**Kick-off: robot coffee kiosk for station halls**

A regional railway is tendering for coffee kiosks in halls without café staff. We will offer a kiosk in which a two-armed robot with a head makes pour-over coffee at a counter, in view of the customer. Plan for 100 a year.

**Site**
- It rolls through a goods door 1.4 m wide and 2.15 m high, is at most 1.9 m long, and weighs at most 300 kg dry.
- The worktop is 900 mm high, level with its neighbours, and the front suits timber joinery.
- It stands indoors at 5 to 35 °C, on one 230 V, 16 A socket (about 3.7 kW). There is no water main or drain.

**Service**
- One visit lasts for 25 brews of 0.4 l, one every 6 minutes. Refilling and emptying take a key but no tools.
- Water meets the coffee at 90 to 96 °C.
- The full server is handed over 150 mm behind the front edge.
- The head shows the order and watches the work.

**Arms**
- Each carries 1.5 kg in its hand. The tool mount is ISO 9409-1-50-4-M6.
- The railway fixes the equipment:
  - kettle 0.5 l, 80 mm across and 108 high
  - server 138 high, 79 across at mid-height
  - size 02 dripper, 116 across its rim
  - formed papers with 120 mm card rims
  - scale 116 across and 50 high
  - grinder 750 W, 25 kg, 770 high

**Safety**
- After a stop or power cut, neither arm nor load drops.
- A stop control is within reach of each front corner and of the attendant behind. The front face stays clear.
- Leaked water must not reach the electrics, and is reported. Waste must not get back into drinking water.

We have the usual means of an automation builder: machining, sheet and tube work, welding, joinery, printing and electronics assembly in house, with suppliers for castings, forgings, mouldings, extrusions, spinnings, gears and coatings.

---

**Reaching every station from one body**

1. **Load cases.** The longest reach is the hand-over. From a shoulder 1,273 mm above the floor to a server 150 mm behind the front edge is √(750² + 303²) = 809 mm. I size the arm for 936 mm from shoulder to jaw centre: 290 to the elbow, 351 to the wrist and 295 to the grip. Stretched level with 1.5 kg, and with estimated link masses, it asks about 49 N m of the shoulder, 24 of the elbow and 7 of the wrist.

2. **One post behind, arms hung high.** Arms standing on the worktop would each take a 126 mm foot and a cable hole out of the wet area. Instead, both bases stand back to back in a chest on one post, drooping 10°, and the wet area stays free. The post is 60 x 60 x 4 steel tube. Both arms stretched forward load it with about 160 N m. Over 0.45 m of post and beam that tilts the chest by 0.0008 rad, or 0.8 mm at jaws 1 m out. A 40 x 3 tube would give over 3 mm. The four M10 bolts pass through steel sleeves welded into the rails, so no wood is clamped that could shrink and loosen them.

**Torque inside a 96 mm arm**

3. **One joint cartridge in three sizes.** Planetary gears with 5 arc minutes of play would let the jaws wander 1.4 mm from the shoulder alone, so I use strain-wave gears with frameless motors. At 70 % efficiency through 101 to 1, the large motor gives 0.9 x 101 x 0.7 = 63.6 N m, rounded down to 63, for axes 1 and 2, and the middle one 38 N m for axes 3 and 4. The small gear limits axes 5 and 6 to 10 N m. One crossed roller bearing carries each output. A cartridge slides into its link against a shoulder, is clocked by a dowel and is held by radial M4 screws. On four of the six axes a two-part band hides them.

4. **Wires through the middle.** Outside hoses would snag on the equipment, so power and CAN pass each joint in a tube of 7 mm bore. Axes 1, 4 and 6 turn a full turn each way. On axis 1 a post on the hub gives the wires 133 mm to twist in: 360° / 0.133 m = 2,700° a metre, against 3,400 allowed.

5. **Cast links.** The links are curved and hollow, and wider inside than at their mouths, so no die core could be drawn out. At 200 of each a year, sand-cast A356 with 3.5 mm walls suits. Only the mouths are machined.

**A hand that keeps hold of the kettle**

6. **Worm-driven parallel jaws.** Each finger hangs on two pairs of 55 mm knuckles and stays parallel. The jaws open 86 mm, which passes the 80 mm kettle with 3 mm each side. A 0.5 N m gear motor drives a worm and two 28-tooth wheels. At 40 % efficiency that leaves about 2.8 N m a side, or 53 N a jaw. With friction of 0.4 the pair holds 42 N against a weight of 15 N. A belt drive would need current or a brake to hold; the worm's 5° lead should lock by itself.

**Hot water without tap or drain**

7. **Boiler below, plain kettle above.** An electric kettle would put mains contacts in the wet area and weight in the hand. A 2 kW boiler at 98 °C fills the kettle from a spout. From 5 °C it heats 0.4 l in 0.4 x 4.19 x 93 / 2 = 78 s. A thin PTFE liner keeps the water off the cold spout.

8. **Water kept in its own corner.** Two 15 l canisters, the boiler and the pump stand in a spill tray with a leak sensor, walled off only in part from the electrics. Each station's tray has a drained well with a loose grate. The drains end 36 mm above the waste canister's open neck, so waste cannot siphon back. The rinse jet has a double check valve.

9. **Papers.** A suction cup leaks through filter paper. A bought four-scroll cup dropper lets one rimmed paper fall into the dripper held below. Spent papers are tipped into a 130 mm opening, wider than their 120 mm rims, and slide into a 12 l bin.

**A counter that carries and a skin that comes off**

10. **Steel inside, timber outside.** A welded frame of 40 x 40 x 2 tube takes the main loads, so the plywood only spans between its rails or closes its sides. Each plinth panel hangs on four M5 screws. The front one carries 43 oak slats, with its screws between them.

11. **Head and chest.** A 600 mm ball cannot leave a forming tool in one piece, so seven ABS panels are thermoformed. Six are bonded on straps, and the nape is a screwed cover. Display and camera sit behind a smoked visor.

**Stopping without dropping**

12. **Brakes on every arm axis.** They close without current: 0.9 x 101 = 91 N m on axes 1 and 2, and 61 on the rest, though the small gears bear only 36. Axes 5 and 6 need weaker brakes: 0.25 x 101 = 25 N m still holds the wrist's 7. Any of three stop buttons cuts the arms' 48 V and the separate line that feeds brakes and gate drivers, along with boiler, grinder, pump and valves. The side buttons are 335 mm behind the front edge.

**Making**

- Turned 6061: joint housings, hubs, nuts, end shields, arm bases and tool parts.
- Laser cut: frame plates, trays, knuckles and fingers. The joint bands are also rolled.
- Sawn and welded: counter frame and post, powder coated with their earth studs masked.
- Spun 304, 1 mm: wells. Bent 304 tube: spout, rinse jet and relief pipe.
- Printed PA12 or resin: jaws, gripper cases, ribs, light rings and dispenser head.
- Moulded ABS: only the neck ring. Six equal segments make 600 a year, enough for a simple two-plate mould.
- Routed plywood: worktop, shelf, walls, panels and doors.

**Assembly and service**

1. Build and calibrate the cartridges on the bench; build and test the grippers.
2. Weld and coat the frame; fit castors, shelf, walls, electrics and water units.
3. Fit the worktop with its chute, then the outfall and the trays with their wells.
4. Bolt on the post and draw the cables through it.
5. Build each arm outward: plug and fit a cartridge, add the next link, close the band.
6. Fit display, camera, chest and head; then grippers, equipment, the walls' upper parts and cladding.

In service, canisters and bin are lifted over the spill tray's rim and out through keyed doors. A gripper comes off by four M4 screws, and each chest half by two.

**Check against the brief**

- Door and length: met without the screen, which must keep to them too. 1,269 of 1,400 mm deep and 1,728 of 1,900 long over the stop buttons, 1,935 of 2,150 high, arms parked.
- Mass: met without the screen, on an estimate of 220 kg, which leaves 80 kg for it; to be weighed.
- Worktop height and timber front: met, at 900 mm and with oak slats under a plywood apron.
- 5 to 35 °C: to be tested.
- Socket: not shown. Boiler 8.7, grinder 3.3, arms 2.4 and logic 0.5 make 14.9 of 16 A, or 3.4 kW, but without the grinder's power factor. Its maker must give the rated current; if the sum then passes 16 A, the grinder must wait while the boiler heats. Short arm peaks against the breaker are to be tested.
- No main or drain; key but no tools: met, by two canisters and a bin that lift out behind cam locks.
- 25 brews: met if rinsing, venting and what the grounds soak up take under 0.2 l each, which is to be measured. They use 10 of 15 l and 25 of 38 papers. Whether the bin takes 25 spent papers, at 0.48 l each, is to be tested.
- A brew every 6 minutes, at 90 to 96 °C: to be tested.
- 1.5 kg: met at rest, on estimated masses: 49 of 63, 24 of 38 and 7 of 10 N m. In motion: to be tested.
- Hand-over: met. With the hand level and the wrist above it, the wrist is √(465² + 227²) = 517 of 641 mm from the shoulder. Tool mount: met, with four M6 on a 50 mm circle, a 31.5 mm recess and a 6 mm pin.
- Server and dripper in the hand: they fit, as they are at most 81 mm across, of 86, where the jaws take them. The hold on their tapers is to be tested.
- Order display: fitted, 7.9 inches; its legibility through the smoked visor is to be tested. Camera's view: to be tested.
- Nothing drops: holding brakes met, 91 against 49 N m at the shoulder. A stop from full speed, which may overload the small gears, and the worm's locking under vibration are to be tested.
- Stop controls and clear front: met, with one button on each side, 335 mm from the front corner, one on the back and none in front.
- No backflow: met at the drains, by their air gap. Not met at the rinse jet: its mouth lies below its well's rim, and EN 1717 accepts no double check valve against foul water. The jet needs its own break tank, filled across an air gap, and a pump from there; the check valve is still to be tested.
- Water kept from electrics: not met yet, and then to be tested. The side wall is only about 250 mm high, the front wall ends below the drains' joints, and the waste chute crosses above the electrics. Both walls must reach the worktop, sealed round chute, hoses and cables, with the front one stepped back behind the scale's well, and a channel under the chute must drain into the spill tray.
- Leaks reported: met inside the spill tray, missed outside it, where several drain hoses run. A second tray with its own sensor must go under them.

**Weak spots**

- The spill tray holds about 10 l at most, and less with the units in it, so a burst 15 l canister would wet the floor. The second tray must take its overflow: with 0.2 m² free around the units and inside the burst canister, and 0.45 m² in the second tray, water 27 mm deep makes over 17 l.
- The thin crossed rollers have an estimated static safety of only 1.4 at peak torque. It must be worked out with the maker's ratings and the shock of a stop, and a stronger bearing chosen if it falls short.
- The joints have software limits only, which also protect the wires. A control fault could overrun them, so hard stops or separately monitored limits must be added.
- A stretched arm at 180° a second moves its jaws at 2.9 m/s. Speed and contact force near customers must be limited and measured. A clear screen round the worktop, with the arms kept inside it, must part people from them and the near-boiling water, with hatches that open only when arms and hot water are stopped and keep them so.
- The dropper must stop by count, or it would drop the cap that lies on the papers.

The model that follows doesn't yet have the screen, the weaker brakes, the added joint limits, the break tank with its pump or the changes to walls, trays and chute. All of them bear on safety, so no kiosk is released for building before they are in.

design.py (build123d, millimetres) builds the pieces and their assembly, and ends with product, the parts list, where each made piece names the folder of its shop programs. Its other words: bodies: what moves as one, the first standing still; joins: how the copies of a body hold; joints: a tree, each at 0 in the pose drawn; stops: copies that meet at the end of a range; loops: pins that close a linkage; couples: gears, screws, belts and cables; order: each copy with the way it comes from, and how far; show: about six seconds of the product at work; yearly: how many are made in a year; spec: the ratings, loads, sizes and flows of such a product; drives: what moves each axis; tools: tool points with their payload; harnesses: wires and cables with their ends, holds and runs, cut to length. Part 1 of 5:

FILE: design.py
"""Dual-arm pour-over coffee kiosk: a ball-headed robot with two six-axis arms on a slatted counter."""

import math
from bisect import bisect
from collections import defaultdict
from dataclasses import dataclass
from functools import cache
from itertools import accumulate

from build123d import *


# ---------------------------------------------------------------- Common sizes and features
UP, DOWN = (Align.CENTER, Align.CENTER, Align.MIN), (Align.CENTER, Align.CENTER, Align.MAX)
FLIP = Rot(180, 0, 0)
ABOVE, BELOW, FRONT, BEHIND = (0, 0, 1), (0, 0, -1), (0, -1, 0), (0, 1, 0)
PITCH = {2: 0.4, 3: 0.5, 4: 0.7, 5: 0.8, 6: 1, 8: 1.25, 10: 1.5}
CLEAR = {2: 2.4, 3: 3.4, 4: 4.5, 5: 5.5, 6: 6.6, 8: 9, 10: 11}
SUNK_HEAD = 2.24  # ISO 10642: head across, in diameters
LEAD_IN = 0.5
GLUE = 0.1  # bond line under panels


def sin(angle):
    return math.sin(math.radians(angle))


def cos(angle):
    return math.cos(math.radians(angle))


def polar(r, angle, z=0):
    return (r * cos(angle), r * sin(angle), z)


def bolt_circle(d, count, z=0, start=0):
    return [Pos(polar(d / 2, start + 360 * k / count, z)) for k in range(count)]


def facing(at, way, x=None):
    """A place whose z points the given way: out of a hole, or from a screw's tip to its head."""
    return Plane(at, x_dir=x, z_dir=way).location


def radial(d, z, angles):
    return [facing(polar(d / 2, a, z), polar(1, a), (0, 0, 1)) for a in angles]


def chamfered(section):
    """The corners (r, z) of a turned section given as (diameter, z) or (diameter, z, chamfer)."""
    points, out = [Vector(c[0] / 2, c[1]) for c in section], []
    for k, (p, corner) in enumerate(zip(points, section)):
        sides = (points[k - 1], points[(k + 1) % len(points)])
        out += [p + (q - p).normalized() * corner[2] for q in sides] if len(corner) > 2 else [p]
    return [(p.X, p.Y) for p in out]


def half_section(section):
    with BuildSketch(Plane.XZ) as sketch:
        Polygon(*chamfered(section), align=None)
    return sketch.sketch


def turned(section):
    with BuildPart() as piece:
        revolve(half_section(section), Axis.Z)
    return piece.part


def ring(outer, inner, z0, z1, *edge):
    return turned([(inner, z0, *edge), (outer, z0, *edge), (outer, z1, *edge), (inner, z1, *edge)])


def rounded_corners(corners, closed=False):
    """For each corner (u, v, radius) of a line: where its arc starts, its centre, and the angle it turns by."""
    points, out = [complex(c[0], c[1]) for c in corners], []
    for k, (p, corner) in enumerate(zip(points, corners)):
        if len(corner) < 3 or not (closed or 0 < k < len(points) - 1):
            out.append((p, p, 0))
            continue
        a, b = p - points[k - 1], points[(k + 1) % len(points)] - p
        a, b = a / abs(a), b / abs(b)
        turn = math.atan2((b / a).imag, (b / a).real)
        start = p - a * corner[2] * math.tan(abs(turn) / 2)
        out.append((start, start + a * 1j * math.copysign(corner[2], turn), turn))
    return out


def on_arc(arc, share):
    start, centre, turn = arc
    return centre + (start - centre) * complex(math.cos(turn * share), math.sin(turn * share))


def outline(corners, plane=Plane.XY):
    """A face within lines and tangent arcs, from corners (u, v) or (u, v, radius)."""
    if sum(a[0] * b[1] - a[1] * b[0] for a, b in zip(corners, [*corners[1:], corners[0]])) < 0:
        corners = corners[::-1]
    arcs = rounded_corners(corners, closed=True)
    with BuildSketch(plane) as sketch:
        with BuildLine():
            for arc, following in zip(arcs, arcs[1:] + arcs[:1]):
                a, b, c, d = [(p.real, p.imag) for p in (arc[0], on_arc(arc, 0.5), on_arc(arc, 1), following[0])]
                if arc[2]:
                    ThreePointArc(a, b, c)
                if math.dist(c, d) > 1e-6:
                    Line(c, d)
        make_face()
    return sketch.sketch


def sunk_hole(d, depth, lead=3):
    """The room of a countersunk screw whose head is flush with z = 0."""
    head = SUNK_HEAD * d
    return turned([(0, lead), (head, lead), (head, 0), (CLEAR[d], (CLEAR[d] - head) / 2), (CLEAR[d], -depth), (0, -depth)])


# ---------------------------------------------------------------- Joint cartridge, in three sizes
# z = 0 is the cap nut's face and the parting between two links; the output hub points to +z.
NUT_LIP, NUT_LENGTH, NUT_PITCH, SPANNER_PIN = 3, 16, 0.75, 4
ROLLER_WIDTH, ROLLER_SECTION = 5, 11  # crossed roller bearings 50, 60 and 70 x 5
ROLLER_SHIM = 0.2  # chosen to the measured bearing, so that the rigid ring nips the inner ring by 0.02 to 0.04
GEAR_FACE = -NUT_LIP - ROLLER_WIDTH
COLLAR_FRONT, COLLAR_BACK, GEAR_ROOM = -16.5, -30, -19.5
HUB_LENGTH, HUB_WEB, HUB_BOSS, PILOT_DEPTH = 12, -1, 5, 2
SEAT_PLAY, SEAT_PIN, SEAT_PIN_DEPTH = 0.04, 3, 5  # hub and collar stop on a shoulder in their links, and a dowel clocks each
HOUSING_ROW, HUB_ROW = -24, 6.5  # the two rows of radial M4 screws
FOUR_SCREWS, EIGHT_SCREWS, BAND_ANGLES = (30, 150, 210, 330), (30, 60, 120, 150, 210, 240, 300, 330), (90, 270)
SHIELD_ANGLES, PILLAR_ANGLES = (60, 180, 300), (90, 210, 330)
SHIELD_THICK, CUP_SCREWS, CUP_BOSS, CUP_PILOT = 6, 8, 3.5, 2.2  # the cup's boss sits in a recess, bored in one chucking with the bearing's nose
SHAFT_SEAL, SHAFT_SEAL_WIDTH = 18, 3
SHAFT_D, SHAFT_BORE, SHAFT_BODY, CAM_BORE, SHAFT_FLAT, CAM_FLAT = 12, 9, 14, 13, 5.5, 6.1
BALL_OD, BALL_WIDTH, BALL_SEAT, JOURNAL = 21, 5, 21.02, 12.01  # bearing 6801: k6 on the shaft, retaining compound outside
BALL_FLOAT = 0.3  # room ahead of the front bearing, which takes up the lengths of the stack
FRONT_BALL = GEAR_FACE + PILOT_DEPTH + 0.5  # rear face of the shaft's front bearing
TUBE_D, TUBE_WALL, TUBE_EDGE, SEAL_SQUEEZE = 8, 0.5, 0.3, 0.25
GUIDE_BORE, GUIDE_D, GUIDE_TIE, HUB_CLIP_R = 6, 10, 8, 19  # the wires leave the tube by plastic mouths, and are held at both of its ends
HUB_TIE = 36  # on axes 1 and 4, which turn furthest, a post holds the wires on the axis so far beyond the hub
BRAKE_LENGTH, BRAKE_FLANGE = 11, 2
PILLAR_CIRCLE, PILLAR_LENGTH = 44, 15
BOARD_D, BOARD_BORE, BOARD_THICK = 56, 8, 1.6
LEAD_ANGLE, LEAD_HOLE = 270, 6  # where the motor leads pass shield and brake
BRAKE_LEAD_ANGLE = 50
# The motor ring has tracks of 32 and 31 pole pairs, whose field dies away within 3 mm, and its chip reads only differences of field:
# so neither it nor the two-pole output ring inside it disturbs the other's reading.
MOTOR_TRACK, OUTPUT_TRACK, ENCODER_GAP = 13.5, 6.8, 1.4  # radii at which the encoder chips read; from board to rings
MOTOR_RING, MOTOR_RING_BORE, OUTPUT_RING = 34, 20, 17
BUS_IN, BUS_OUT, BRAKE_SOCKET, PHASE_PADS = (-19, 3.4), (18.5, 4.6), (-13, 19), (0, -23)  # places on the drive board
RATIO = 101  # cup held, rigid ring drives


@dataclass(frozen=True)
class Size:
    gear: int  # strain wave frame size
    d: int  # stator outside, and bore of the crossed roller bearing
    ring_width: float
    cup_length: float
    cup_circle: int
    cup_screw: int
    wall: int  # the housing's middle wall
    stack: int
    overhang: float  # of the end windings
    stator_bore: int
    rotor_bore: int
    motor_nm: float
    rated: int  # the motor through the gear at 70 %, within the gear's permissible mean torque
    peak: int
    ring_screws: int  # their friction alone carries the peak torque
    brake_d: int
    row: tuple  # angles of the radial screws; they draw the link's neck onto the seat, and its friction carries the peak torque

    link = property(lambda s: s.d + 26)  # outside of link and band
    seat = property(lambda s: s.d + 16)  # bore of the link
    throat = property(lambda s: s.d + 9)  # bore of the shoulder behind the seat
    pin_r = property(lambda s: s.d / 2 + 5.5)
    cup_boss = property(lambda s: s.cup_circle + 2 * s.cup_screw)
    pitch_d = property(lambda s: round(s.gear * 2.54, 1))
    ring_circle = property(lambda s: s.d - 6)
    cam_back = property(lambda s: GEAR_FACE - s.ring_width - 2)  # shoulder for the wave generator
    cup_face = property(lambda s: GEAR_FACE - s.cup_length)
    motor_room = property(lambda s: s.cup_face - s.wall)
    stack_front = property(lambda s: s.motor_room - 1 - s.overhang)
    stack_back = property(lambda s: s.stack_front - s.stack)
    shield_front = property(lambda s: s.stack_back - s.overhang - 1)
    back = property(lambda s: s.shield_front - SHIELD_THICK)
    tail = property(lambda s: s.board + ENCODER_GAP)  # face of both encoder rings
    board = property(lambda s: s.back - BRAKE_FLANGE - PILLAR_LENGTH)
    lead_r = property(lambda s: (s.d + s.stator_bore) / 4 - 0.5)


LARGE = Size(20, 70, 7.5, 29, 28, 5, 7, 12, 4, 51, 40, 0.9, 63, 107, 12, 62, EIGHT_SCREWS)
MEDIUM = Size(17, 60, 6.5, 26.5, 24, 4, 6, 11, 4, 43, 33, 0.55, 38, 70, 8, 51, EIGHT_SCREWS)
SMALL = Size(14, 50, 6, 23.5, 23, 3, 5, 8, 4, 35, 26, 0.25, 10, 36, 6, 51, FOUR_SCREWS)


def housing_section(s):
    nose, thread = s.d + ROLLER_SECTION - 0.04, s.d + 12
    return [(s.d + 8, GEAR_FACE), (nose, GEAR_FACE, 0.3), (nose, GEAR_FACE - 2.5), (thread, GEAR_FACE - 3), (thread, COLLAR_FRONT + 1.5),
            (thread - 1.2, COLLAR_FRONT + 1.5), (thread - 1.2, COLLAR_FRONT), (s.seat - SEAT_PLAY, COLLAR_FRONT, 0.3),
            (s.seat - SEAT_PLAY, COLLAR_BACK, LEAD_IN), (s.d + 6, COLLAR_BACK), (s.d + 6, s.back, LEAD_IN), (s.d + 1, s.back, LEAD_IN),
            (s.d + 1, s.shield_front), (s.d + 0.05, s.shield_front), (s.d + 0.05, s.stack_front), (s.d - 1.5, s.stack_front),
            (s.d - 1.5, s.motor_room), (SHAFT_SEAL, s.motor_room, 0.3), (SHAFT_SEAL, s.motor_room + SHAFT_SEAL_WIDTH),
            (SHAFT_BODY + 1, s.motor_room + SHAFT_SEAL_WIDTH), (SHAFT_BODY + 1, s.cup_face), (s.cup_boss + 0.02, s.cup_face),
            (s.cup_boss + 0.02, s.cup_face + CUP_PILOT, 0.3), (s.d, s.cup_face + CUP_PILOT), (s.d, GEAR_ROOM), (s.d + 8, GEAR_ROOM)]


def collar_pin(s):
    return Pos(-s.pin_r, 0, COLLAR_BACK) * FLIP


def hub_pin(s):
    return Pos(-s.pin_r, 0, HUB_LENGTH)


def pin_hole():
    bore, depth = SEAT_PIN - 0.02, SEAT_PIN_DEPTH + 1
    return turned([(0, 0), (bore, 0), (bore, -depth), (0, -depth - 0.3 * bore)])


def shield_screws(s):
    return radial(s.d + 5.6, s.back + SHIELD_THICK / 2, SHIELD_ANGLES)


def make_joint_housing(s):
    with BuildPart() as housing:
        revolve(half_section(housing_section(s)), Axis.Z)
        with Locations(bolt_circle(s.cup_circle, CUP_SCREWS, s.cup_face)):
            Cylinder(s.cup_screw / 2, s.wall, align=DOWN, mode=Mode.SUBTRACT)
        with Locations(radial(s.seat, HOUSING_ROW, s.row)):
            Cylinder(2, 9, align=DOWN, mode=Mode.SUBTRACT)
        with Locations(shield_screws(s)):
            add(sunk_hole(2, 4), mode=Mode.SUBTRACT)
        with Locations(collar_pin(s)):
            add(pin_hole(), mode=Mode.SUBTRACT)
    return housing.part


def cap_nut_section(s, thread_depth=0):
    bore, thread = s.d + ROLLER_SECTION, s.d + 12 - thread_depth
    return [(s.d + 8, 0), (s.seat - 0.2, 0, LEAD_IN), (s.seat - 0.2, -NUT_LENGTH, 0.3), (thread, -NUT_LENGTH),
            (thread, GEAR_FACE - 1.5), (bore, GEAR_FACE - 1), (bore, -NUT_LIP), (s.d + 8, -NUT_LIP)]


def spanner_holes(s):
    """In the nut's rim, where a hook spanner reaches them with the hub in place."""
    return radial(s.seat, -NUT_LIP - ROLLER_WIDTH / 2, range(45, 360, 90))


def make_cap_nut(s):
    """Seats the crossed roller bearing and clamps its outer ring against the housing's nose."""
    with BuildPart() as nut:
        revolve(half_section(cap_nut_section(s)), Axis.Z)
        with Locations(spanner_holes(s)):
            Hole(SPANNER_PIN / 2, SPANNER_PIN)
    return nut.part


def hub_section(s):
    floor, seat_end = FRONT_BALL, FRONT_BALL + BALL_WIDTH + BALL_FLOAT
    return [(TUBE_D + 0.05, HUB_BOSS), (BALL_OD + 5, HUB_BOSS), (BALL_OD + 5, HUB_WEB), (s.d, HUB_WEB), (s.d, HUB_LENGTH),
            (s.seat - SEAT_PLAY, HUB_LENGTH, LEAD_IN), (s.seat - SEAT_PLAY, 0.5), (s.d + 4, 0.5), (s.d + 4, ROLLER_SHIM - NUT_LIP), (s.d - 0.02, ROLLER_SHIM - NUT_LIP),
            (s.d - 0.02, GEAR_FACE, 0.3), (s.d - 12, GEAR_FACE), (s.d - 12, floor), (BALL_SEAT, floor, 0.3), (BALL_SEAT, seat_end),
            (BALL_OD - 3, seat_end), (BALL_OD - 3, floor + BALL_WIDTH + 1), (TUBE_D + 0.05, floor + BALL_WIDTH + 1)]


def make_output_hub(s):
    with BuildPart() as hub:
        revolve(half_section(hub_section(s)), Axis.Z)
        with Locations(bolt_circle(s.ring_circle, s.ring_screws, GEAR_FACE)):
            Cylinder(1.5, HUB_WEB - GEAR_FACE, align=UP, mode=Mode.SUBTRACT)
        for angles, screw in ((s.row, 4), (BAND_ANGLES, 3)):
            with Locations(radial(s.seat, HUB_ROW, angles)):
                Cylinder(screw / 2, 9, align=DOWN, mode=Mode.SUBTRACT)
        with Locations(hub_pin(s)):
            add(pin_hole(), mode=Mode.SUBTRACT)
    return hub.part


def shaft_section(s):
    cam, seat, end = s.cam_back, s.rotor_bore - 0.04, s.tail + 2.5
    front, rear = FRONT_BALL + BALL_WIDTH, s.shield_front
    return [(SHAFT_BORE, front), (JOURNAL, front, 0.3), (JOURNAL, FRONT_BALL), (CAM_BORE + 0.02, FRONT_BALL), (CAM_BORE + 0.02, cam),
            (SHAFT_BODY, cam), (SHAFT_BODY, s.stack_front + 2), (s.rotor_bore + 3, s.stack_front + 2), (s.rotor_bore + 3, s.stack_front + 0.5),
            (seat, s.stack_front + 0.5), (seat, s.stack_back + 2, LEAD_IN), (SHAFT_BODY, s.stack_back + 2), (SHAFT_BODY, rear),
            (JOURNAL, rear), (JOURNAL, end, 0.3), (SHAFT_BORE, end)]


def make_motor_shaft(s):
    with BuildPart() as shaft:
        revolve(half_section(shaft_section(s)), Axis.Z)
        with Locations((SHAFT_FLAT + 2, 0, s.back - 1)):  # the flat that drives the brake disc
            Box(4, SHAFT_D, 20, align=DOWN, mode=Mode.SUBTRACT)
        with Locations((CAM_FLAT + 2, 0, s.cam_back)):  # the flat that drives the wave generator
            Box(4, SHAFT_D, 20, align=UP, mode=Mode.SUBTRACT)
    return shaft.part


def shield_section(s):
    return [(BALL_SEAT, s.shield_front, 0.3), (s.d + 0.96, s.shield_front, 0.2), (s.d + 0.96, s.back, 1), (BALL_OD - 3, s.back),
            (BALL_OD - 3, s.shield_front - BALL_WIDTH), (BALL_SEAT, s.shield_front - BALL_WIDTH)]


def pillars(z):
    return [Pos(polar(PILLAR_CIRCLE / 2, a, z)) * FLIP for a in PILLAR_ANGLES]


def make_end_shield(s):
    with BuildPart() as shield:
        revolve(half_section(shield_section(s)), Axis.Z)
        with Locations(pillars(s.back)):
            Hole(1.5, SHIELD_THICK)
        with Locations(polar(s.lead_r, LEAD_ANGLE, s.shield_front)):
            Hole(LEAD_HOLE / 2, SHIELD_THICK)
        with Locations(shield_screws(s)):
            Cylinder(1, 9, align=DOWN, mode=Mode.SUBTRACT)
    return shield.part


def make_wire_tube(s):
    """Lines the spinning shaft for the wires and carries the hub's angle back to the board."""
    bore = TUBE_D - 2 * TUBE_WALL
    return turned([(bore, s.tail, TUBE_EDGE), (TUBE_D, s.tail), (TUBE_D, HUB_BOSS), (bore, HUB_BOSS)])


def tie_post(foot, tie, far):
    """Stands beside the wires, with a notch for the cable tie."""
    near, notch, low, high = GUIDE_BORE / 2 + 0.3, GUIDE_D / 2 + 1.5, tie - 1.6, tie + 1.6
    return outline([(near, foot), (far, foot), (notch, low), (notch - 1, low), (notch - 1, high), (notch, high), (notch, high + 1.4), (near, high + 1.4)], Plane.YZ)


def make_wire_guide():
    """Lines the board's hole, keeps the wires off the tube's end, and has the post that they are tied to."""
    flange, sleeve = BOARD_THICK + 1.4, BOARD_BORE - 0.1
    with BuildPart() as guide:
        revolve(half_section([(GUIDE_BORE, -0.6, 0.3), (sleeve, -0.6), (sleeve, BOARD_THICK), (GUIDE_D, BOARD_THICK), (GUIDE_D, flange), (GUIDE_BORE, flange, 0.3)]), Axis.Z)
        extrude(tie_post(flange - 0.5, GUIDE_TIE, GUIDE_D / 2 + 1.5), 2, both=True)
    return guide.part


def make_wire_post():
    """A cap on the hub's boss; its post lengthens the straight stretch in which the wires twist."""
    bore, top = BALL_OD + 5.3, HUB_BOSS + 3
    with BuildPart() as post:
        revolve(half_section([(bore, HUB_WEB + 1), (bore + 4, HUB_WEB + 1), (bore + 4, top, 1), (GUIDE_D + 1, top), (GUIDE_D + 1, HUB_BOSS), (bore, HUB_BOSS)]), Axis.Z)
        extrude(tie_post(top - 1, HUB_TIE, bore / 2), 3, both=True)
    return post.part


def make_drive_board():
    with BuildPart() as board:
        with BuildSketch():
            Circle(BOARD_D / 2)
            Circle(BOARD_BORE / 2, mode=Mode.SUBTRACT)
            with Locations([polar(PILLAR_CIRCLE / 2, a) for a in PILLAR_ANGLES]):
                Circle(1.6, mode=Mode.SUBTRACT)
        extrude(amount=BOARD_THICK)
    return board.part


# Bought parts of the cartridge
def make_rigid_ring(s):
    back, pilot = GEAR_FACE - s.ring_width, s.d - 12.02
    with BuildPart() as gear:
        revolve(half_section([(s.pitch_d + 0.2, GEAR_FACE + PILOT_DEPTH), (pilot, GEAR_FACE + PILOT_DEPTH, 0.3), (pilot, GEAR_FACE),
                              (s.d + 4, GEAR_FACE), (s.d + 4, back), (s.pitch_d + 0.2, back)]), Axis.Z)
        with Locations(bolt_circle(s.ring_circle, s.ring_screws, GEAR_FACE)):
            Hole(CLEAR[3] / 2, s.ring_width)
    return gear.part


def make_flexible_cup(s):
    boss, top = s.cup_boss, s.cup_face + CUP_BOSS
    with BuildPart() as cup:
        revolve(half_section([(s.pitch_d - 1.2, GEAR_FACE), (s.pitch_d, GEAR_FACE), (s.pitch_d, top - 0.6), (boss, top - 0.6), (boss, s.cup_face, 0.4),
                              (SHAFT_BODY + 1, s.cup_face), (SHAFT_BODY + 1, top), (s.pitch_d - 1.2, top)]), Axis.Z)
        with Locations(bolt_circle(s.cup_circle, CUP_SCREWS, top)):
            Hole(CLEAR[s.cup_screw] / 2, 4)
    return cup.part


def make_wave_generator(s):
    """Its hub sits on the shaft's flat, between the shoulder and the front bearing."""
    back, rim, hub, nose = GEAR_FACE - s.ring_width, s.pitch_d - 1.3, 20, 14.8
    with BuildPart() as cam:
        revolve(half_section([(CAM_BORE, FRONT_BALL), (nose, FRONT_BALL), (nose, FRONT_BALL - 0.5), (hub, FRONT_BALL - 0.5), (hub, GEAR_FACE), (rim, GEAR_FACE),
                              (rim, back, LEAD_IN), (hub, back), (hub, s.cam_back), (CAM_BORE, s.cam_back, 0.3)]), Axis.Z)
        with Locations((CAM_FLAT + 0.5, 0, back)):
            Box(1, 5, s.ring_width, align=UP)
    return cam.part


def make_roller_outer_ring(s):
    a, b = -NUT_LIP, GEAR_FACE
    return turned([(s.d + 6.4, a), (s.d + ROLLER_SECTION, a, 0.3), (s.d + ROLLER_SECTION, b, 0.3), (s.d + 6.4, b), (s.d + 6.4, b + 1.5), (s.d + 8.4, (a + b) / 2), (s.d + 6.4, a - 1.5)])


def make_roller_inner_ring(s):
    a, b = -NUT_LIP, GEAR_FACE
    return turned([(s.d, a, 0.3), (s.d + 4.7, a), (s.d + 4.7, a - 0.7), (s.d + 8.3, (a + b) / 2), (s.d + 4.7, b + 0.7), (s.d + 4.7, b), (s.d, b)])


def make_lip_seal(s):
    rim, lip = s.d + 8 + SEAL_SQUEEZE, s.d + 4 - 2 * SEAL_SQUEEZE
    return turned([(s.d + 6.4, -0.3), (rim, -0.3), (rim, -2.7), (s.d + 6.4, -2.7), (lip, -1.4), (lip, -0.8), (s.d + 6.4, -1.8)])


def make_roller_shim(s):
    return ring(s.d + 4, s.d + 0.8, -NUT_LIP, ROLLER_SHIM - NUT_LIP)


def make_shaft_seal():
    """Keeps the gear's grease from motor, brake and board; its lip points to the gear."""
    rim, lip, back = SHAFT_SEAL + SEAL_SQUEEZE, SHAFT_BODY - 2 * SEAL_SQUEEZE, SHAFT_SEAL - 1.6
    return turned([(back, 0), (rim, 0), (rim, SHAFT_SEAL_WIDTH, 0.4), (back, SHAFT_SEAL_WIDTH), (back, 1), (lip, 2.2), (lip, 1.5)])


def make_tube_grommet():
    bore = TUBE_D - 2 * TUBE_WALL + 0.04
    return turned([(GUIDE_BORE, 1.5, 0.8), (GUIDE_D, 1.5, 0.5), (GUIDE_D, 0), (bore, 0), (bore, -5, 0.2), (GUIDE_BORE, -5)])


def make_tube_bush():
    """Steadies the wire tube, and its encoder ring, in the shaft's tail."""
    return ring(SHAFT_BORE - 0.03, TUBE_D + 0.08, 0, 5)


def make_lead_bush():
    bore = LEAD_HOLE - 1.2
    return turned([(bore, 0.5), (LEAD_HOLE + 1.4, 0.5), (LEAD_HOLE + 1.4, 0), (LEAD_HOLE + 0.04, 0), (LEAD_HOLE + 0.04, -SHIELD_THICK, 0.3), (bore, -SHIELD_THICK)])


def make_stator(s):
    a, b, coil, bore = s.stack_front, s.stack_back, s.d - 3.6, s.stator_bore + 2.6
    return turned([(s.stator_bore, a), (bore, a), (bore, a + s.overhang, 1), (coil, a + s.overhang, 1), (coil, a), (s.d, a, 0.3), (s.d, b),
                   (coil, b), (coil, b - s.overhang, 1), (bore, b - s.overhang, 1), (bore, b), (s.stator_bore, b)])


def make_rotor(s):
    return ring(s.stator_bore - 1.2, s.rotor_bore, s.stack_back - 0.5, s.stack_front + 0.5, 0.3)


def make_ball_outer_ring():
    return ring(BALL_OD, 15, 0, BALL_WIDTH, 0.3)


def make_ball_inner_ring():
    return ring(14.9, SHAFT_D, 0, BALL_WIDTH, 0.3)


def make_brake_body(across):
    """Flange, armature and coil; its face lies on z = 0 and the body hangs below."""
    with BuildPart() as brake:
        revolve(half_section([(17, 0), (across, 0), (across, -BRAKE_LENGTH), (17, -BRAKE_LENGTH), (17, -4.05), (35, -4.05),
                              (35, -BRAKE_FLANGE + 0.05), (17, -BRAKE_FLANGE + 0.05)]), Axis.Z)
        with Locations(pillars(-BRAKE_FLANGE)):
            Cylinder(4, BRAKE_LENGTH, align=UP, mode=Mode.SUBTRACT)
            Hole(1.6, BRAKE_FLANGE)
        with Locations(polar(across / 2, LEAD_ANGLE)):
            Box(12, 15, BRAKE_LENGTH, align=DOWN, mode=Mode.SUBTRACT)
    return brake.part


def on_shaft_flat(section):
    with BuildPart() as piece:
        revolve(half_section(section), Axis.Z)
        with BuildSketch():
            Circle(SHAFT_D / 2 + 0.02)
            with Locations((SHAFT_FLAT + 2.02, 0)):
                Rectangle(4, SHAFT_D, mode=Mode.SUBTRACT)
        extrude(amount=20, both=True, mode=Mode.SUBTRACT)
    return piece.part


def make_brake_disc():
    return on_shaft_flat([(0, -BRAKE_FLANGE), (34, -BRAKE_FLANGE), (34, -4), (16, -4), (16, -8), (0, -8)])


def make_motor_encoder_ring():
    return on_shaft_flat([(0, 6), (16, 6), (16, 3.5), (MOTOR_RING, 3.5), (MOTOR_RING, 0), (MOTOR_RING_BORE, 0), (MOTOR_RING_BORE, 2.5), (0, 2.5)])


def make_output_encoder_ring():
    return ring(OUTPUT_RING, TUBE_D + 0.04, 0, 2)


# ---------------------------------------------------------------- Arm links
SHOULDER_HEIGHT = 267  # foot to axis 2
UPPER_ALONG, UPPER_ACROSS = 284.5, 53.5  # axis 2 to axis 3
ELBOW_OFFSET, FOREARM_LENGTH = 77.5, 342.5  # axis 3 to axis 4, and along it to axis 5
WRIST_OFFSET, FLANGE_REACH = 76, 97  # axis 5 to axis 6, and along it to the tool face
UPPER_LENGTH = math.hypot(UPPER_ALONG, UPPER_ACROSS)
PARTING = {1: 150, 2: 65, 3: 65, 4: 161, 5: 42, 6: 58}  # where the links part, measured along each axis
HUB_NECK, HOUSING_NECK, LINK_GAP = 13, 30, 0.5  # the necks under a band
BAND_THICK, BAND_PLAY, BAND_SLIT = 1.5, 0.3, 0.6
BAND_HOLE = 5  # wide, so that a land stays under the countersink
LINK_WALL, HEAD_SINK = 3.5, 0.3
FOOT_D, FOOT_THICK, FOOT_CIRCLE, FOOT_SCREWS = 126, 8, 110, 6
PLATE_TOP = 116  # the flat backs of upper arm and elbow
HUB_END, HOUSING_END = PARTING[2] + HUB_NECK, PARTING[2] - HOUSING_NECK
ELBOW_STEP, ELBOW_WAIST = ELBOW_OFFSET * math.sqrt(2), 62
WRIST_BACK, WRIST_TAIL, WRIST_ROUND, WRIST_BRIDGE, WRIST_BLEND = -60, -50, 17, 54, 4
SECTION_POINTS, SECTION_STEP = 64, 2
LINK_DRAFT = 0.03  # slope of the flat backs from the mould's parting

# A flowing link lies between two side lines with corners (u, v, radius). Its ribs tie them together:
# (place on the first, place on the second, width, fullness on each side, sideways bow if any); a place counts straights and arcs from 0.
SHOULDER_START = PARTING[1] + HUB_NECK - SHOULDER_HEIGHT
SHOULDER = (((SHOULDER_START, 48), (-88, 48, 30), (-48, 22, 4), (-48, HOUSING_END)),
            ((SHOULDER_START, -48), (-60, -48, 300), (48, -55, 38), (48, HOUSING_END)),
            ((0, 0, 96, 2, 2), (1, 0.25, 95, 2, 2), (2.5, 2, 87, 2, 2), (3.1, 3, 93, 2, 2.1), (3.5, 3.5, 96, 2, 2.4), (3.9, 4.3, 96, 2, 2), (5, 5, 96, 2, 2)))
UPPER_ARM = (((48, HUB_END), (48, 88, 5), (69, 88, 9), (69, -43, 34), (210, -37, 250), (UPPER_LENGTH + 43, -53, 36), (UPPER_LENGTH + 43, HOUSING_END)),
             ((-48, HUB_END), (-48, PLATE_TOP, 27), (155, PLATE_TOP, 29), (155, 43, 9), (205, 39, 70), (UPPER_LENGTH - 43, 23, 4), (UPPER_LENGTH - 43, HOUSING_END)),
             ((0, 0, 96, 2, 2), (0.6, 1, 96, 2, 2), (1.2, 1.5, 96, 2, 2.3), (1.7, 2.1, 96, 2.1, 3.2, 1), (2.5, 2.53, 92, 3, 3.2, 5), (3.3, 2.9, 87, 2.1, 3.2, 10),
              (3.8, 3.5, 86, 2, 2.3, 11), (4.1, 4.4, 86, 2, 2, 11), (4.7, 5.1, 86, 2, 2, 11), (5.5, 5.5, 86, 2.3, 2, 11), (6.3, 6, 84, 2, 2, 11), (7.5, 7.5, 77, 2, 2, 9),
              (8.9, 9.1, 83, 2.1, 2, 2), (9.5, 9.5, 86, 2.4, 2), (10.3, 9.9, 86, 2, 2), (11, 11, 86, 2, 2)))
ELBOW_PLATE = (((43, HUB_END), (43, 88, 5), (ELBOW_STEP - 43, 88, 9), (ELBOW_STEP - 43, ELBOW_WAIST)),
               ((-43, HUB_END), (-43, PLATE_TOP, 27), (ELBOW_STEP + 43, PLATE_TOP, 29), (ELBOW_STEP + 43, ELBOW_WAIST)),
               ((0, 0, 86, 2, 2), (0.6, 1, 86, 2, 2), (1.2, 1.5, 86, 2, 2.3), (1.7, 2.1, 86, 2.1, 3.2), (2.5, 2.5, 86, 3, 3.2), (3.3, 2.9, 86, 2.1, 3.2),
                (3.8, 3.5, 86, 2, 2.3), (4.3, 4.2, 86, 2, 2), (5, 5, 86, 2, 2)))
ELBOW_MOUTH = PARTING[4] - HOUSING_NECK - ELBOW_OFFSET
ELBOW_BEND = (((-43, ELBOW_WAIST), (-43, -43, 34), (ELBOW_MOUTH, -43)),
              ((43, ELBOW_WAIST), (43, 43, 5), (ELBOW_MOUTH, 43)),
              ((0, 0, 86, 2, 2), (0.7, 1.1, 86, 2, 2), (1.5, 1.5, 86, 2.4, 2), (2.3, 1.9, 86, 2, 2), (3, 3, 86, 2, 2)))
FOREARM_START = PARTING[4] + HUB_NECK - FOREARM_LENGTH
FOREARM = (((FOREARM_START, -43), (-128, -43, 32), (-120, 54, 58), (-38, 72, 7), (-38, PARTING[5] + HUB_NECK)),
           ((FOREARM_START, 43), (-153, 43, 20), (-116, 88, 75), (-30, 101, 150), (38, 99, 27), (38, PARTING[5] + HUB_NECK)),
           ((0, 0, 86, 2, 2), (1, 0.8, 86, 2, 2), (1.5, 1.1, 86, 2.3, 2), (2.3, 1.5, 84, 3, 2.1), (3.15, 2, 78, 3, 2.3), (3.6, 3.5, 70, 2.8, 2.4),
            (4.6, 4.6, 70, 2.8, 2.5), (5.3, 6.3, 76, 2.1, 2.8), (5.8, 7.5, 76, 2, 2.3), (6.3, 8.1, 76, 2, 2), (7, 9, 76, 2, 2)))


def inset(line, by, trim):
    """A side line moved to its left, with its ends drawn back by the two lengths of trim."""
    points = [complex(c[0], c[1]) for c in line]
    ways = [(b - a) / abs(b - a) for a, b in zip(points, points[1:])]
    first, last = points[0] + ways[0] * complex(trim[0], by), points[-1] + ways[-1] * complex(-trim[1], by)
    middle = []
    for p, corner, a, b in zip(points[1:], line[1:], ways, ways[1:]):
        q = p + 1j * by * (a + b) / (1 + (b / a).real)
        middle.append((q.real, q.imag, corner[2] - by * math.copysign(1, (b / a).imag)))
    return [(first.real, first.imag), *middle, (last.real, last.imag)]


def along(arcs, place):
    k = min(int(place), 2 * len(arcs) - 4)
    if k % 2:
        return on_arc(arcs[k // 2 + 1], place - k)
    start = on_arc(arcs[k // 2], 1)
    return start + (arcs[k // 2 + 1][0] - start) * (place - k)


def between(xs, ys, x, smooth=False):
    """The value at x of a table: on straight lines, or on a curve that never overshoots."""
    k = min(max(bisect(xs, x) - 1, 0), len(xs) - 2)
    step = xs[k + 1] - xs[k]
    t = (x - xs[k]) / step
    if not smooth:
        return ys[k] + t * (ys[k + 1] - ys[k])
    rates = [(d - c) / (b - a) for a, b, c, d in zip(xs, xs[1:], ys, ys[1:])]
    slopes = [rates[0], *(2 * p * q / (p + q) if p * q > 0 else 0 for p, q in zip(rates, rates[1:])), rates[-1]]
    return (1 - t) ** 2 * ((1 + 2 * t) * ys[k] + t * step * slopes[k]) + t * t * ((3 - 2 * t) * ys[k + 1] + (t - 1) * step * slopes[k + 1])


def sections(shape, wall, plane, open_ends=(1, 1)):
    """Rings of points at even steps along a flowing link; with a wall, those of the room inside it."""
    *lines, ribs = shape
    arcs = [rounded_corners(line) for line in lines]
    places = [[k / 8 for k in range(8 * (2 * len(line) - 3) + 1)] for line in lines]
    runs = [[0, *accumulate(abs(along(a, q) - along(a, p)) for p, q in zip(ps, ps[1:]))] for a, ps in zip(arcs, places)]
    columns = [[between(places[i], runs[i], rib[i]) if i < 2 else (*rib, 0)[i] for rib in ribs] for i in range(6)]
    stations = [(a + b) / 2 for a, b in zip(*columns[:2])]
    hand = math.copysign(1, ((arcs[1][0][0] - arcs[0][0][0]) / (arcs[0][1][0] - arcs[0][0][0])).imag)
    sides = [rounded_corners(inset(line, way * hand * wall, [wall * e for e in open_ends])) for line, way in zip(lines, (1, -1))]
    count, rings = max(round(stations[-1] / SECTION_STEP), 16), []
    for k in range(count + 1):
        row = [between(stations, column, stations[-1] * k / count, smooth=True) for column in columns]
        a, b = (along(sides[i], between(runs[i], places[i], row[i])) for i in (0, 1))
        points = []
        for j in range(SECTION_POINTS):
            c, s = cos(360 * j / SECTION_POINTS), sin(360 * j / SECTION_POINTS)
            n = row[3] if c > 0 else row[4]
            r = (abs(c) ** n + abs(s) ** n) ** (-1 / n)
            draft = LINK_DRAFT * min(2 * (n - 2), 1) * abs(row[2] / 2 * r * s) / abs(a - b)
            p = (a + b) / 2 + (a - b) * (r / 2 - draft) * c
            points.append(plane.from_local_coords((p.real, p.imag, (row[2] / 2 - wall + row[5] * r * s) * r * s)))
        rings.append(points)
    return rings


def skin(rings):
    side = Face.make_surface_from_array_of_points([points + points[:1] for points in rings], tol=0.15, min_deg=3)
    ends = [Face(Wire([edge])) for edge in side.edges() if (edge @ 0 - edge @ 1).length < 0.01]
    return Solid(Shell([side, *ends]))


@cache
def shoulder_skin(wall):
    return skin(sections(SHOULDER, wall, Plane.XY))


@cache
def upper_arm_skin(wall):
    return skin(sections(UPPER_ARM, wall, Plane.XY))


ELBOW_TURN = Plane((ELBOW_STEP, 0, 0), (1, 0, -1), (1, 0, 1))  # axis 4 leaves the plate's plane at 45 degrees


@cache
def elbow_skin(wall):
    eighth = SECTION_POINTS // 8
    bend = [points[-eighth:] + points[:-eighth] for points in sections(ELBOW_BEND, wall, ELBOW_TURN, (0, 1))]
    return skin(sections(ELBOW_PLATE, wall, Plane.XY, (1, 0)) + bend[1:])


@cache
def forearm_skin(wall):
    return skin(sections(FOREARM, wall, Plane.XY))


@cache
def wrist_skin(wall):
    """Two round-ended barrels, one about axis 5 and one about axis 6, blended into a short bridge."""
    r, hollow = SMALL.link / 2 - wall, wall > 0

    def barrel(back, front):
        return outline([(0, back + wall), (r, back + wall, WRIST_ROUND - wall), (r, front), (0, front)], Plane.XZ)

    with BuildPart() as pitch:
        revolve(barrel(WRIST_BACK, PARTING[5] - hollow * (HOUSING_NECK + wall)), Axis.Z)
    with BuildPart() as roll:
        revolve(barrel(WRIST_TAIL, PARTING[6] - HOUSING_NECK - hollow * wall), Axis.Z)
    with BuildPart() as wrist:
        with BuildSketch(Plane.YZ):
            with Locations((5, 0)):
                Circle(WRIST_BRIDGE / 2 - wall)
        extrude(amount=WRIST_OFFSET)
        add(Rot(0, 0, 180) * pitch.part)
        add(facing((WRIST_OFFSET, 0, 0), (0, -1, 0), (1, 0, 0)) * roll.part)
        if not hollow:
            fillet(wrist.edges().filter_by(GeomType.BSPLINE), WRIST_BLEND)
    return wrist.part


@dataclass(frozen=True)
class Mouth:
    """An open end of a link. Its place lies on the parting, with z pointing out of the link."""
    place: Location
    size: Size
    takes: str  # "hub", "housing" under a band, or "bare" housing

    neck = property(lambda m: m.size.link - {"hub": 2 * BAND_THICK, "housing": 2 * (BAND_THICK + BAND_PLAY), "bare": 0}[m.takes])
    face = property(lambda m: -LINK_GAP if m.takes == "hub" else 0)
    length = property(lambda m: HUB_NECK if m.takes == "hub" else HOUSING_NECK)
    shoulder = property(lambda m: -HUB_LENGTH if m.takes == "hub" else COLLAR_BACK)
    sunk = property(lambda m: radial(m.neck - 2 * HEAD_SINK, -HUB_ROW if m.takes == "hub" else HOUSING_ROW, m.size.row))
    plain = property(lambda m: radial(m.neck, -HUB_ROW, BAND_ANGLES) if m.takes == "hub" else [])


MOUTHS = {
    "Arm base": [Mouth(Pos(0, 0, PARTING[1]), LARGE, "bare")],
    "Shoulder": [Mouth(facing((PARTING[1] - SHOULDER_HEIGHT, 0, 0), (-1, 0, 0), (0, 0, 1)), LARGE, "hub"),
                 Mouth(facing((0, PARTING[2], 0), (0, 1, 0), (1, 0, 0)), LARGE, "housing")],
    "Upper arm": [Mouth(facing((0, PARTING[2], 0), (0, -1, 0), (1, 0, 0)), LARGE, "hub"),
                  Mouth(facing((UPPER_LENGTH, PARTING[3], 0), (0, 1, 0), (1, 0, 0)), MEDIUM, "housing")],
    "Elbow": [Mouth(facing((0, PARTING[3], 0), (0, -1, 0), (1, 0, 0)), MEDIUM, "hub"),
              Mouth(ELBOW_TURN.location * facing((PARTING[4] - ELBOW_OFFSET, 0, 0), (1, 0, 0), (0, -1, 0)), MEDIUM, "housing")],
    "Forearm": [Mouth(facing((PARTING[4] - FOREARM_LENGTH, 0, 0), (-1, 0, 0), (0, 1, 0)), MEDIUM, "hub"),
                Mouth(facing((0, PARTING[5], 0), (0, -1, 0), (1, 0, 0)), SMALL, "hub")],
    "Wrist": [Mouth(Pos(0, 0, PARTING[5]) * Rot(0, 0, 90), SMALL, "bare"),
              Mouth(facing((WRIST_OFFSET, -PARTING[6], 0), (0, -1, 0), (0, 0, 1)), SMALL, "housing")],
}


def cast_link(link_skin, mouths):
    with BuildPart() as link:
        add(link_skin(0))
        for m in mouths:
            if m.takes != "bare":
                with Locations(m.place * Pos(0, 0, m.face)):
                    Cylinder(m.neck / 2, m.length + m.face, align=DOWN)
        add(link_skin(LINK_WALL), mode=Mode.SUBTRACT)
        for m in mouths:
            with Locations(m.place):
                bore, floor = m.size.seat, -m.length - LINK_WALL
                add(turned([(0, m.face), (bore + 2 * LEAD_IN, m.face), (bore, m.face - LEAD_IN), (bore, m.shoulder), (m.size.throat, m.shoulder),
                            (m.size.throat, floor), (0, floor)]), mode=Mode.SUBTRACT)
                with Locations((-m.size.pin_r, 0, m.shoulder)):
                    Cylinder(SEAT_PIN / 2 + 0.025, m.shoulder - floor + 0.2, align=DOWN, mode=Mode.SUBTRACT)
                with Locations(m.sunk):
                    add(sunk_hole(4, 6), mode=Mode.SUBTRACT)
                if m.plain:
                    with Locations(m.plain):
                        Hole(CLEAR[4] / 2, 5)
    return link.part


def make_shoulder():
    return cast_link(shoulder_skin, MOUTHS["Shoulder"])


def make_upper_arm():
    return cast_link(upper_arm_skin, MOUTHS["Upper arm"])


def make_elbow():
    return cast_link(elbow_skin, MOUTHS["Elbow"])


def make_forearm():
    return cast_link(forearm_skin, MOUTHS["Forearm"])


def make_wrist():
    return cast_link(wrist_skin, MOUTHS["Wrist"])


CONE_HOLES = radial(LARGE.link, PARTING[1] - 9, (90, 270))  # each side's shoulder cone uses the lower one
BASE_SHOULDER, PIN_NOTCH = PARTING[1] + COLLAR_BACK, 4
BASE_PIN = Pos(-LARGE.pin_r, 0, BASE_SHOULDER)
BASE_SECTION = [(LARGE.seat, PARTING[1], LEAD_IN), (LARGE.link, PARTING[1], LEAD_IN), (LARGE.link, FOOT_THICK, 1), (FOOT_D, FOOT_THICK, 1), (FOOT_D, 0, LEAD_IN),
                (LARGE.seat + 4, 0, LEAD_IN), (LARGE.seat + 4, BASE_SHOULDER - PIN_NOTCH), (LARGE.throat, BASE_SHOULDER - PIN_NOTCH), (LARGE.throat, BASE_SHOULDER), (LARGE.seat, BASE_SHOULDER)]


def make_arm_base():
    with BuildPart() as base:
        revolve(half_section(BASE_SECTION), Axis.Z)
        with Locations(bolt_circle(FOOT_CIRCLE, FOOT_SCREWS, FOOT_THICK)):
            Hole(CLEAR[5] / 2, FOOT_THICK)
        mouth = MOUTHS["Arm base"][0]
        with Locations([mouth.place * p for p in mouth.sunk]):
            add(sunk_hole(4, 6), mode=Mode.SUBTRACT)
        with Locations(CONE_HOLES):
            Hole(1.5, 7)
        with Locations(BASE_PIN):
            Cylinder(SEAT_PIN / 2 + 0.025, PIN_NOTCH, align=DOWN, mode=Mode.SUBTRACT)
    return base.part


def band_span(wide):
    return (LINK_GAP - HOUSING_NECK if wide else LINK_GAP), HUB_NECK - BAND_PLAY


def band_screw(s):
    return radial(s.link, HUB_ROW, BAND_ANGLES[:1])[0]


def make_half_band(s, wide):
    """Half of the silver band that hides a joint's screws; it turns with the hub."""
    z0, z1 = band_span(wide)
    with BuildPart() as band:
        with BuildSketch(Plane.XZ.rotated((0, 0, BAND_SLIT / 2))):
            with Locations((s.link / 2, z0)):
                Rectangle(BAND_THICK, z1 - z0, align=(Align.MAX, Align.MIN))
        revolve(axis=Axis.Z, revolution_arc=180 - BAND_SLIT)
        with Locations(band_screw(s)):
            add(sunk_hole(3, 3), mode=Mode.SUBTRACT)
            Hole(BAND_HOLE / 2, 3)
    return band.part


# ---------------------------------------------------------------- Tool flange and gripper
# The gripper opens along x and points along y; y = 0 is the tool face.
TOOL_FACE = FLANGE_REACH - PARTING[6]
TOOL_CIRCLE, TOOL_RECESS, TOOL_PIN, TOOL_WALL = 50, 31.5, 6, 9  # ISO 9409-1-50-4-M6
TOOL_SOCKET, CASE_SOCKET, SOCKET_D, PLUG_LENGTH = 21, 27, 8, 16  # M8 circular connectors
GRIP_PLATE, GRIP_BOSS, GRIP_BOSS_END, GRIP_GROOVE = 11, 34, 30, (18, 24)
COUPLING, COUPLING_BORE, GRIP_PLATE_BORE = 6, 20, 14  # the coupling stays on the flange, and the gripper comes off it as one unit
GRIP_SCREWS = [Pos(polar(32, angle)) for angle in (70, 110, 250, 290)]  # beside the case, where a key reaches them
CASE_WIDTH, CASE_END, CASE_HALF, CASE_SLOT_START = 96, 96, 22, 47
CASE_SCREW_X, CASE_SCREW_SINK, GREASE_PLUG_SINK = 39, 6, 3
CASE_SCREWS = {front: [(k * CASE_SCREW_X, y) for k in (1, -1)] for front, y in ((True, 36), (False, 19))}  # each half has the heads of one pair
GREASE_PLUGS = [(k * CASE_SCREW_X, 80) for k in (1, -1)]  # screws close the holes through which the knuckles are greased
OUTER_PIVOT, INNER_PIVOT, PIVOT_D = Vector(35, 59), Vector(20, 74), 5
KNUCKLE_LENGTH, KNUCKLE_THICK, KNUCKLE_SHUT, GRIP_SWING = 55, 4, 98, 48
FINGER_THICK, FINGER_PLAY, DRIVE_PIN, DRIVE_PIN_R = 8, 0.1, 3, 9
KNUCKLE_SPAN = Vector(polar(KNUCKLE_LENGTH, KNUCKLE_SHUT))
JAW_SCREWS, JAW_ROOT, JAW_THICK, FINGER_END = ((9, 143), (17, 149)), 137, 26, 154
GRIP_CENTRE, JAW_RADIUS, JAW_WALL, PAD_THICK = Vector(-25, 188), 42, 13, 2
GRIP_MOTOR_D, GRIP_MOTOR_SPAN, GRIP_SHAFT = 24, (8, 56), 4
WORM_D, WORM_LENGTH, WHEEL_TEETH, WORM_MODULE = 12, 6 * math.pi, 28, 1
WORM_END, THRUST_D, THRUST_WIDTH = INNER_PIVOT.Y + WORM_LENGTH / 2, 9, 4  # thrust bearing F4-9M
JAW_GAP = 0.2  # between the shut tips
CASE_PANEL, CASE_PANEL_AT, CASE_PANEL_RISE = (52, 66, 12), 54, 1

TOOL_MOUTH = Mouth(FLIP * Rot(0, 0, 90), SMALL, "hub")
FLANGE_SECTION = [(SMALL.seat, LINK_GAP, LEAD_IN), (TOOL_MOUTH.neck, LINK_GAP), (TOOL_MOUTH.neck, HUB_NECK), (SMALL.link, HUB_NECK), (SMALL.link, TOOL_FACE, 1),
                  (TOOL_RECESS, TOOL_FACE, LEAD_IN), (TOOL_RECESS, TOOL_FACE - TOOL_WALL), (SMALL.throat, TOOL_FACE - TOOL_WALL), (SMALL.throat, HUB_LENGTH), (SMALL.seat, HUB_LENGTH)]
FLANGE_PIN = TOOL_MOUTH.place * Pos(-SMALL.pin_r, 0, TOOL_MOUTH.shoulder)
COUPLING_SECTION = [(COUPLING_BORE, -3), (TOOL_RECESS - 0.04, -3, LEAD_IN), (TOOL_RECESS - 0.04, 0), (SMALL.link, 0, LEAD_IN), (SMALL.link, COUPLING, LEAD_IN),
                    (COUPLING_BORE, COUPLING, LEAD_IN)]
COUPLING_SCREWS = bolt_circle(TOOL_CIRCLE, 4, COUPLING - HEAD_SINK, 45)
GRIP_PLATE_SECTION = [(GRIP_PLATE_BORE, COUPLING - 3), (COUPLING_BORE - 0.04, COUPLING - 3, LEAD_IN), (COUPLING_BORE - 0.04, COUPLING),
                      (SMALL.link, COUPLING, LEAD_IN), (SMALL.link, GRIP_PLATE, LEAD_IN),
                      (GRIP_BOSS, GRIP_PLATE), (GRIP_BOSS, GRIP_GROOVE[0]), (GRIP_BOSS - 5, GRIP_GROOVE[0]), (GRIP_BOSS - 5, GRIP_GROOVE[1]),
                      (GRIP_BOSS, GRIP_GROOVE[1]), (GRIP_BOSS, GRIP_BOSS_END, LEAD_IN), (GRIP_MOTOR_D + 0.05, GRIP_BOSS_END, LEAD_IN),
                      (GRIP_MOTOR_D + 0.05, GRIP_MOTOR_SPAN[0]), (GRIP_PLATE_BORE, GRIP_MOTOR_SPAN[0])]
GRIP_PLATE_SCREWS = [p * Pos(0, 0, GRIP_PLATE - 0.1) for p in GRIP_SCREWS]


def make_tool_flange():
    with BuildPart() as flange:
        revolve(half_section(FLANGE_SECTION), Axis.Z)
        with Locations(bolt_circle(TOOL_CIRCLE, 4, TOOL_FACE, 45)):
            Hole(3, TOOL_WALL)
        with Locations((TOOL_CIRCLE / 2, 0, TOOL_FACE)):
            Hole(TOOL_PIN / 2 + 0.01, TOOL_WALL)
        with Locations([TOOL_MOUTH.place * p for p in TOOL_MOUTH.sunk]):
            add(sunk_hole(4, 6), mode=Mode.SUBTRACT)
        with Locations([TOOL_MOUTH.place * p for p in TOOL_MOUTH.plain]):
            Hole(CLEAR[4] / 2, 5)
        with Locations(radial(SMALL.link, TOOL_SOCKET, [0])):
            Hole(SOCKET_D / 2, 10)
        with Locations(FLANGE_PIN):
            Cylinder(SEAT_PIN / 2 + 0.025, PIN_NOTCH, align=DOWN, mode=Mode.SUBTRACT)
    return flange.part


def make_gripper_coupling():
    with BuildPart() as coupling:
        revolve(half_section(COUPLING_SECTION), Axis.Z)
        with Locations(COUPLING_SCREWS):
            add(sunk_hole(6, COUPLING), mode=Mode.SUBTRACT)
        with Locations((TOOL_CIRCLE / 2, 0)):
            Hole(TOOL_PIN / 2 - 0.01)
        with Locations(GRIP_SCREWS):
            Hole(2)
    return coupling.part

def make_gripper_plate():
    with BuildPart() as plate:
        revolve(half_section(GRIP_PLATE_SECTION), Axis.Z)
        with Locations(GRIP_PLATE_SCREWS):
            add(sunk_hole(4, GRIP_PLATE), mode=Mode.SUBTRACT)
        with Locations((TOOL_CIRCLE / 2, 0)):
            Hole(TOOL_PIN / 2 + 0.025)
    return plate.part


def make_gripper_case(front):
    """One half of the case, parted at z = 0."""
    along_tool = Rot(-90, 0, 0)
    with BuildPart() as case:
        half = CASE_WIDTH / 2
        extrude(outline([(-half, GRIP_PLATE + 0.2, 7), (half, GRIP_PLATE + 0.2, 7), (half, CASE_END, 16), (-half, CASE_END, 16)]), CASE_HALF)
        fillet(case.edges().group_by(Axis.Z)[-1], 4)
        with BuildSketch(Plane.XY.offset(CASE_HALF)):
            with Locations((0, CASE_PANEL_AT)):
                RectangleRounded(*CASE_PANEL)
        extrude(amount=CASE_PANEL_RISE, taper=50)
        with BuildSketch():  # room for the knuckles, round the bridge that bears the worm's shaft and thrust
            with Locations((0, CASE_SLOT_START)):
                Rectangle(CASE_WIDTH, CASE_END, align=(Align.CENTER, Align.MIN))
            with Locations((0, CASE_END)):
                Rectangle(14, 2 * (CASE_END - WORM_END - THRUST_WIDTH), mode=Mode.SUBTRACT)
        extrude(amount=FINGER_THICK / 2 + FINGER_PLAY + KNUCKLE_THICK + 0.25, mode=Mode.SUBTRACT)
        a, b = GRIP_GROOVE[0] + 0.2, GRIP_GROOVE[1] - 0.2
        add(along_tool * turned([(0, 0), (GRIP_BOSS, 0), (GRIP_BOSS, a), (GRIP_BOSS - 4, a), (GRIP_BOSS - 4, b), (GRIP_BOSS, b), (GRIP_BOSS, GRIP_MOTOR_SPAN[1] + 1),
                                 (GRIP_SHAFT + 0.3, GRIP_MOTOR_SPAN[1] + 1), (GRIP_SHAFT + 0.3, CASE_END - 2), (0, CASE_END - 2)]), mode=Mode.SUBTRACT)
        side = 1 if front else -1
        with Locations((side * TOOL_CIRCLE / 2, GRIP_PLATE)):  # the tool pin clocks the case too
            Cylinder(TOOL_PIN / 2 + 0.1, 12, rotation=(90, 0, 0), mode=Mode.SUBTRACT)
        extrude(outline([(side * x, y) for x, y in ((10, 31), (21, 31), (21, 21), (35, 21), (35, 44), (10, 44))]), 7, mode=Mode.SUBTRACT)  # wire room
        with Locations((side * half, CASE_SOCKET)):
            Cylinder(SOCKET_D / 2, 30, rotation=(0, 90, 0), mode=Mode.SUBTRACT)
        for pivot, depth in ((OUTER_PIVOT, 15.2), (INNER_PIVOT, 15.2)):
            with Locations(pivot, (-pivot.X, pivot.Y)):
                Hole(PIVOT_D / 2 + 0.1, depth)
        with Locations(OUTER_PIVOT, (-OUTER_PIVOT.X, OUTER_PIVOT.Y)):  # for a pin punch
            Hole(2)
        with Locations([(x, y, CASE_HALF) for x, y in CASE_SCREWS[front]]):
            CounterBoreHole(1.6, 3, CASE_SCREW_SINK)
        with Locations(CASE_SCREWS[not front]):
            Hole(1.15, 12)
        with Locations([(x, y, CASE_HALF) for x, y in GREASE_PLUGS]):
            CounterBoreHole(1.15, 3, GREASE_PLUG_SINK)
    return case.part


def make_knuckle(inner):
    with BuildPart() as knuckle:
        with BuildSketch():
            if inner:
                with Locations((KNUCKLE_LENGTH / 2, 0)):
                    SlotCenterToCenter(KNUCKLE_LENGTH, 11)
                with Locations((DRIVE_PIN_R, 0)):
                    Circle(DRIVE_PIN / 2 - 0.01, mode=Mode.SUBTRACT)
            else:
                add(outline([(-6, 5.5, 5), (-6, -4, 5), (40, -20, 10), (KNUCKLE_LENGTH + 6, -4, 5), (KNUCKLE_LENGTH + 6, 5.5, 5)]))
            with Locations((0, 0), (KNUCKLE_LENGTH, 0)):
                Circle(PIVOT_D / 2 - 0.01, mode=Mode.SUBTRACT)
        extrude(amount=KNUCKLE_THICK)
    return knuckle.part


def make_finger():
    with BuildPart() as finger:
        extrude(outline([(3, FINGER_END, 2), (3, 127, 6), (27, 103, 7), (38, 114, 7), (23, 133, 6), (23, FINGER_END, 2)]), FINGER_THICK)
        with Locations(OUTER_PIVOT + KNUCKLE_SPAN, INNER_PIVOT + KNUCKLE_SPAN):
            Hole(PIVOT_D / 2 + 0.025)
        with Locations(*JAW_SCREWS):
            Hole(1.5)
    return finger.part


def make_jaw():
    """Curved to hold kettle, server and dripper."""
    with BuildPart() as jaw:
        with BuildSketch():
            back = GRIP_CENTRE.X + JAW_RADIUS + JAW_WALL
            add(outline([(JAW_GAP / 2 + 1, JAW_ROOT, 2), (back - 4, JAW_ROOT, 3), (back + 3, GRIP_CENTRE.Y + 8, 40), (14, GRIP_CENTRE.Y + 36, 8), (JAW_GAP / 2, GRIP_CENTRE.Y + 36, 1)]))
            with Locations(GRIP_CENTRE):
                Circle(JAW_RADIUS, mode=Mode.SUBTRACT)
        extrude(amount=JAW_THICK / 2, both=True)
        with Locations((0, FINGER_END + 0.2)):
            Box(80, 40, FINGER_THICK + 0.1, align=(Align.CENTER, Align.MAX, Align.CENTER), mode=Mode.SUBTRACT)
        with Locations([(x, y, JAW_THICK / 2) for x, y in JAW_SCREWS]):
            CounterBoreHole(CLEAR[3] / 2, 3, 5)
    return jaw.part


def make_jaw_pad():
    with BuildPart() as pad:
        with BuildSketch(Plane.XZ.rotated((0, 0, -40))):
            with Locations((JAW_RADIUS - PAD_THICK / 2, 0)):
                Rectangle(PAD_THICK, JAW_THICK - 2)
        revolve(axis=Axis.Z, revolution_arc=80)
    return pad.part


def make_gripper_motor():
    a, b = GRIP_MOTOR_SPAN
    return turned([(0, a), (GRIP_MOTOR_D, a, LEAD_IN), (GRIP_MOTOR_D, b, LEAD_IN), (GRIP_SHAFT + 0.06, b), (GRIP_SHAFT + 0.06, b - 8), (0, b - 8)])


def flatted_shaft():
    with BuildSketch() as sketch:
        Circle(GRIP_SHAFT / 2)
        with Locations((GRIP_SHAFT / 2, 0)):
            Rectangle(1, GRIP_SHAFT, mode=Mode.SUBTRACT)
    return sketch.sketch


def make_gripper_motor_shaft():
    with BuildPart() as shaft:
        start, shoulder = GRIP_MOTOR_SPAN[1] - 7.9, INNER_PIVOT.Y - WORM_LENGTH / 2
        extrude(Pos(0, 0, shoulder) * flatted_shaft(), CASE_END - 3 - shoulder)
        with Locations((0, 0, start)):
            Cylinder(GRIP_SHAFT / 2, shoulder - start, align=UP)
    return shaft.part


def make_worm():
    tip, root, crest, flank = WORM_D / 2 + WORM_MODULE, WORM_D / 2 - 1.2 * WORM_MODULE, 42, 92  # radii, and degrees of the cross section
    with BuildSketch() as section:
        with BuildLine():
            CenterArc((0, 0), tip, -crest, 2 * crest)
            CenterArc((0, 0), root, crest + flank, 360 - 2 * (crest + flank))
            for way in (1, -1):
                Spline([polar(tip + (root - tip) * k / 6, way * (crest + flank * k / 6)) for k in range(7)])
        make_face()
    lead = math.pi * WORM_MODULE
    with BuildPart() as worm:
        with Locations([(0, 0, k * lead) for k in range(round(WORM_LENGTH / lead))]):
            add(Solid.extrude_linear_with_rotation(section.face(), (0, 0, 0), (0, 0, lead), 360))
        extrude(flatted_shaft(), WORM_LENGTH, mode=Mode.SUBTRACT)
    return worm.part


def make_thrust_race():
    return ring(THRUST_D, GRIP_SHAFT + 0.02, 0, THRUST_WIDTH - 1.25)


def make_thrust_washer():
    return ring(THRUST_D, GRIP_SHAFT + 0.2, THRUST_WIDTH - 1.2, THRUST_WIDTH)
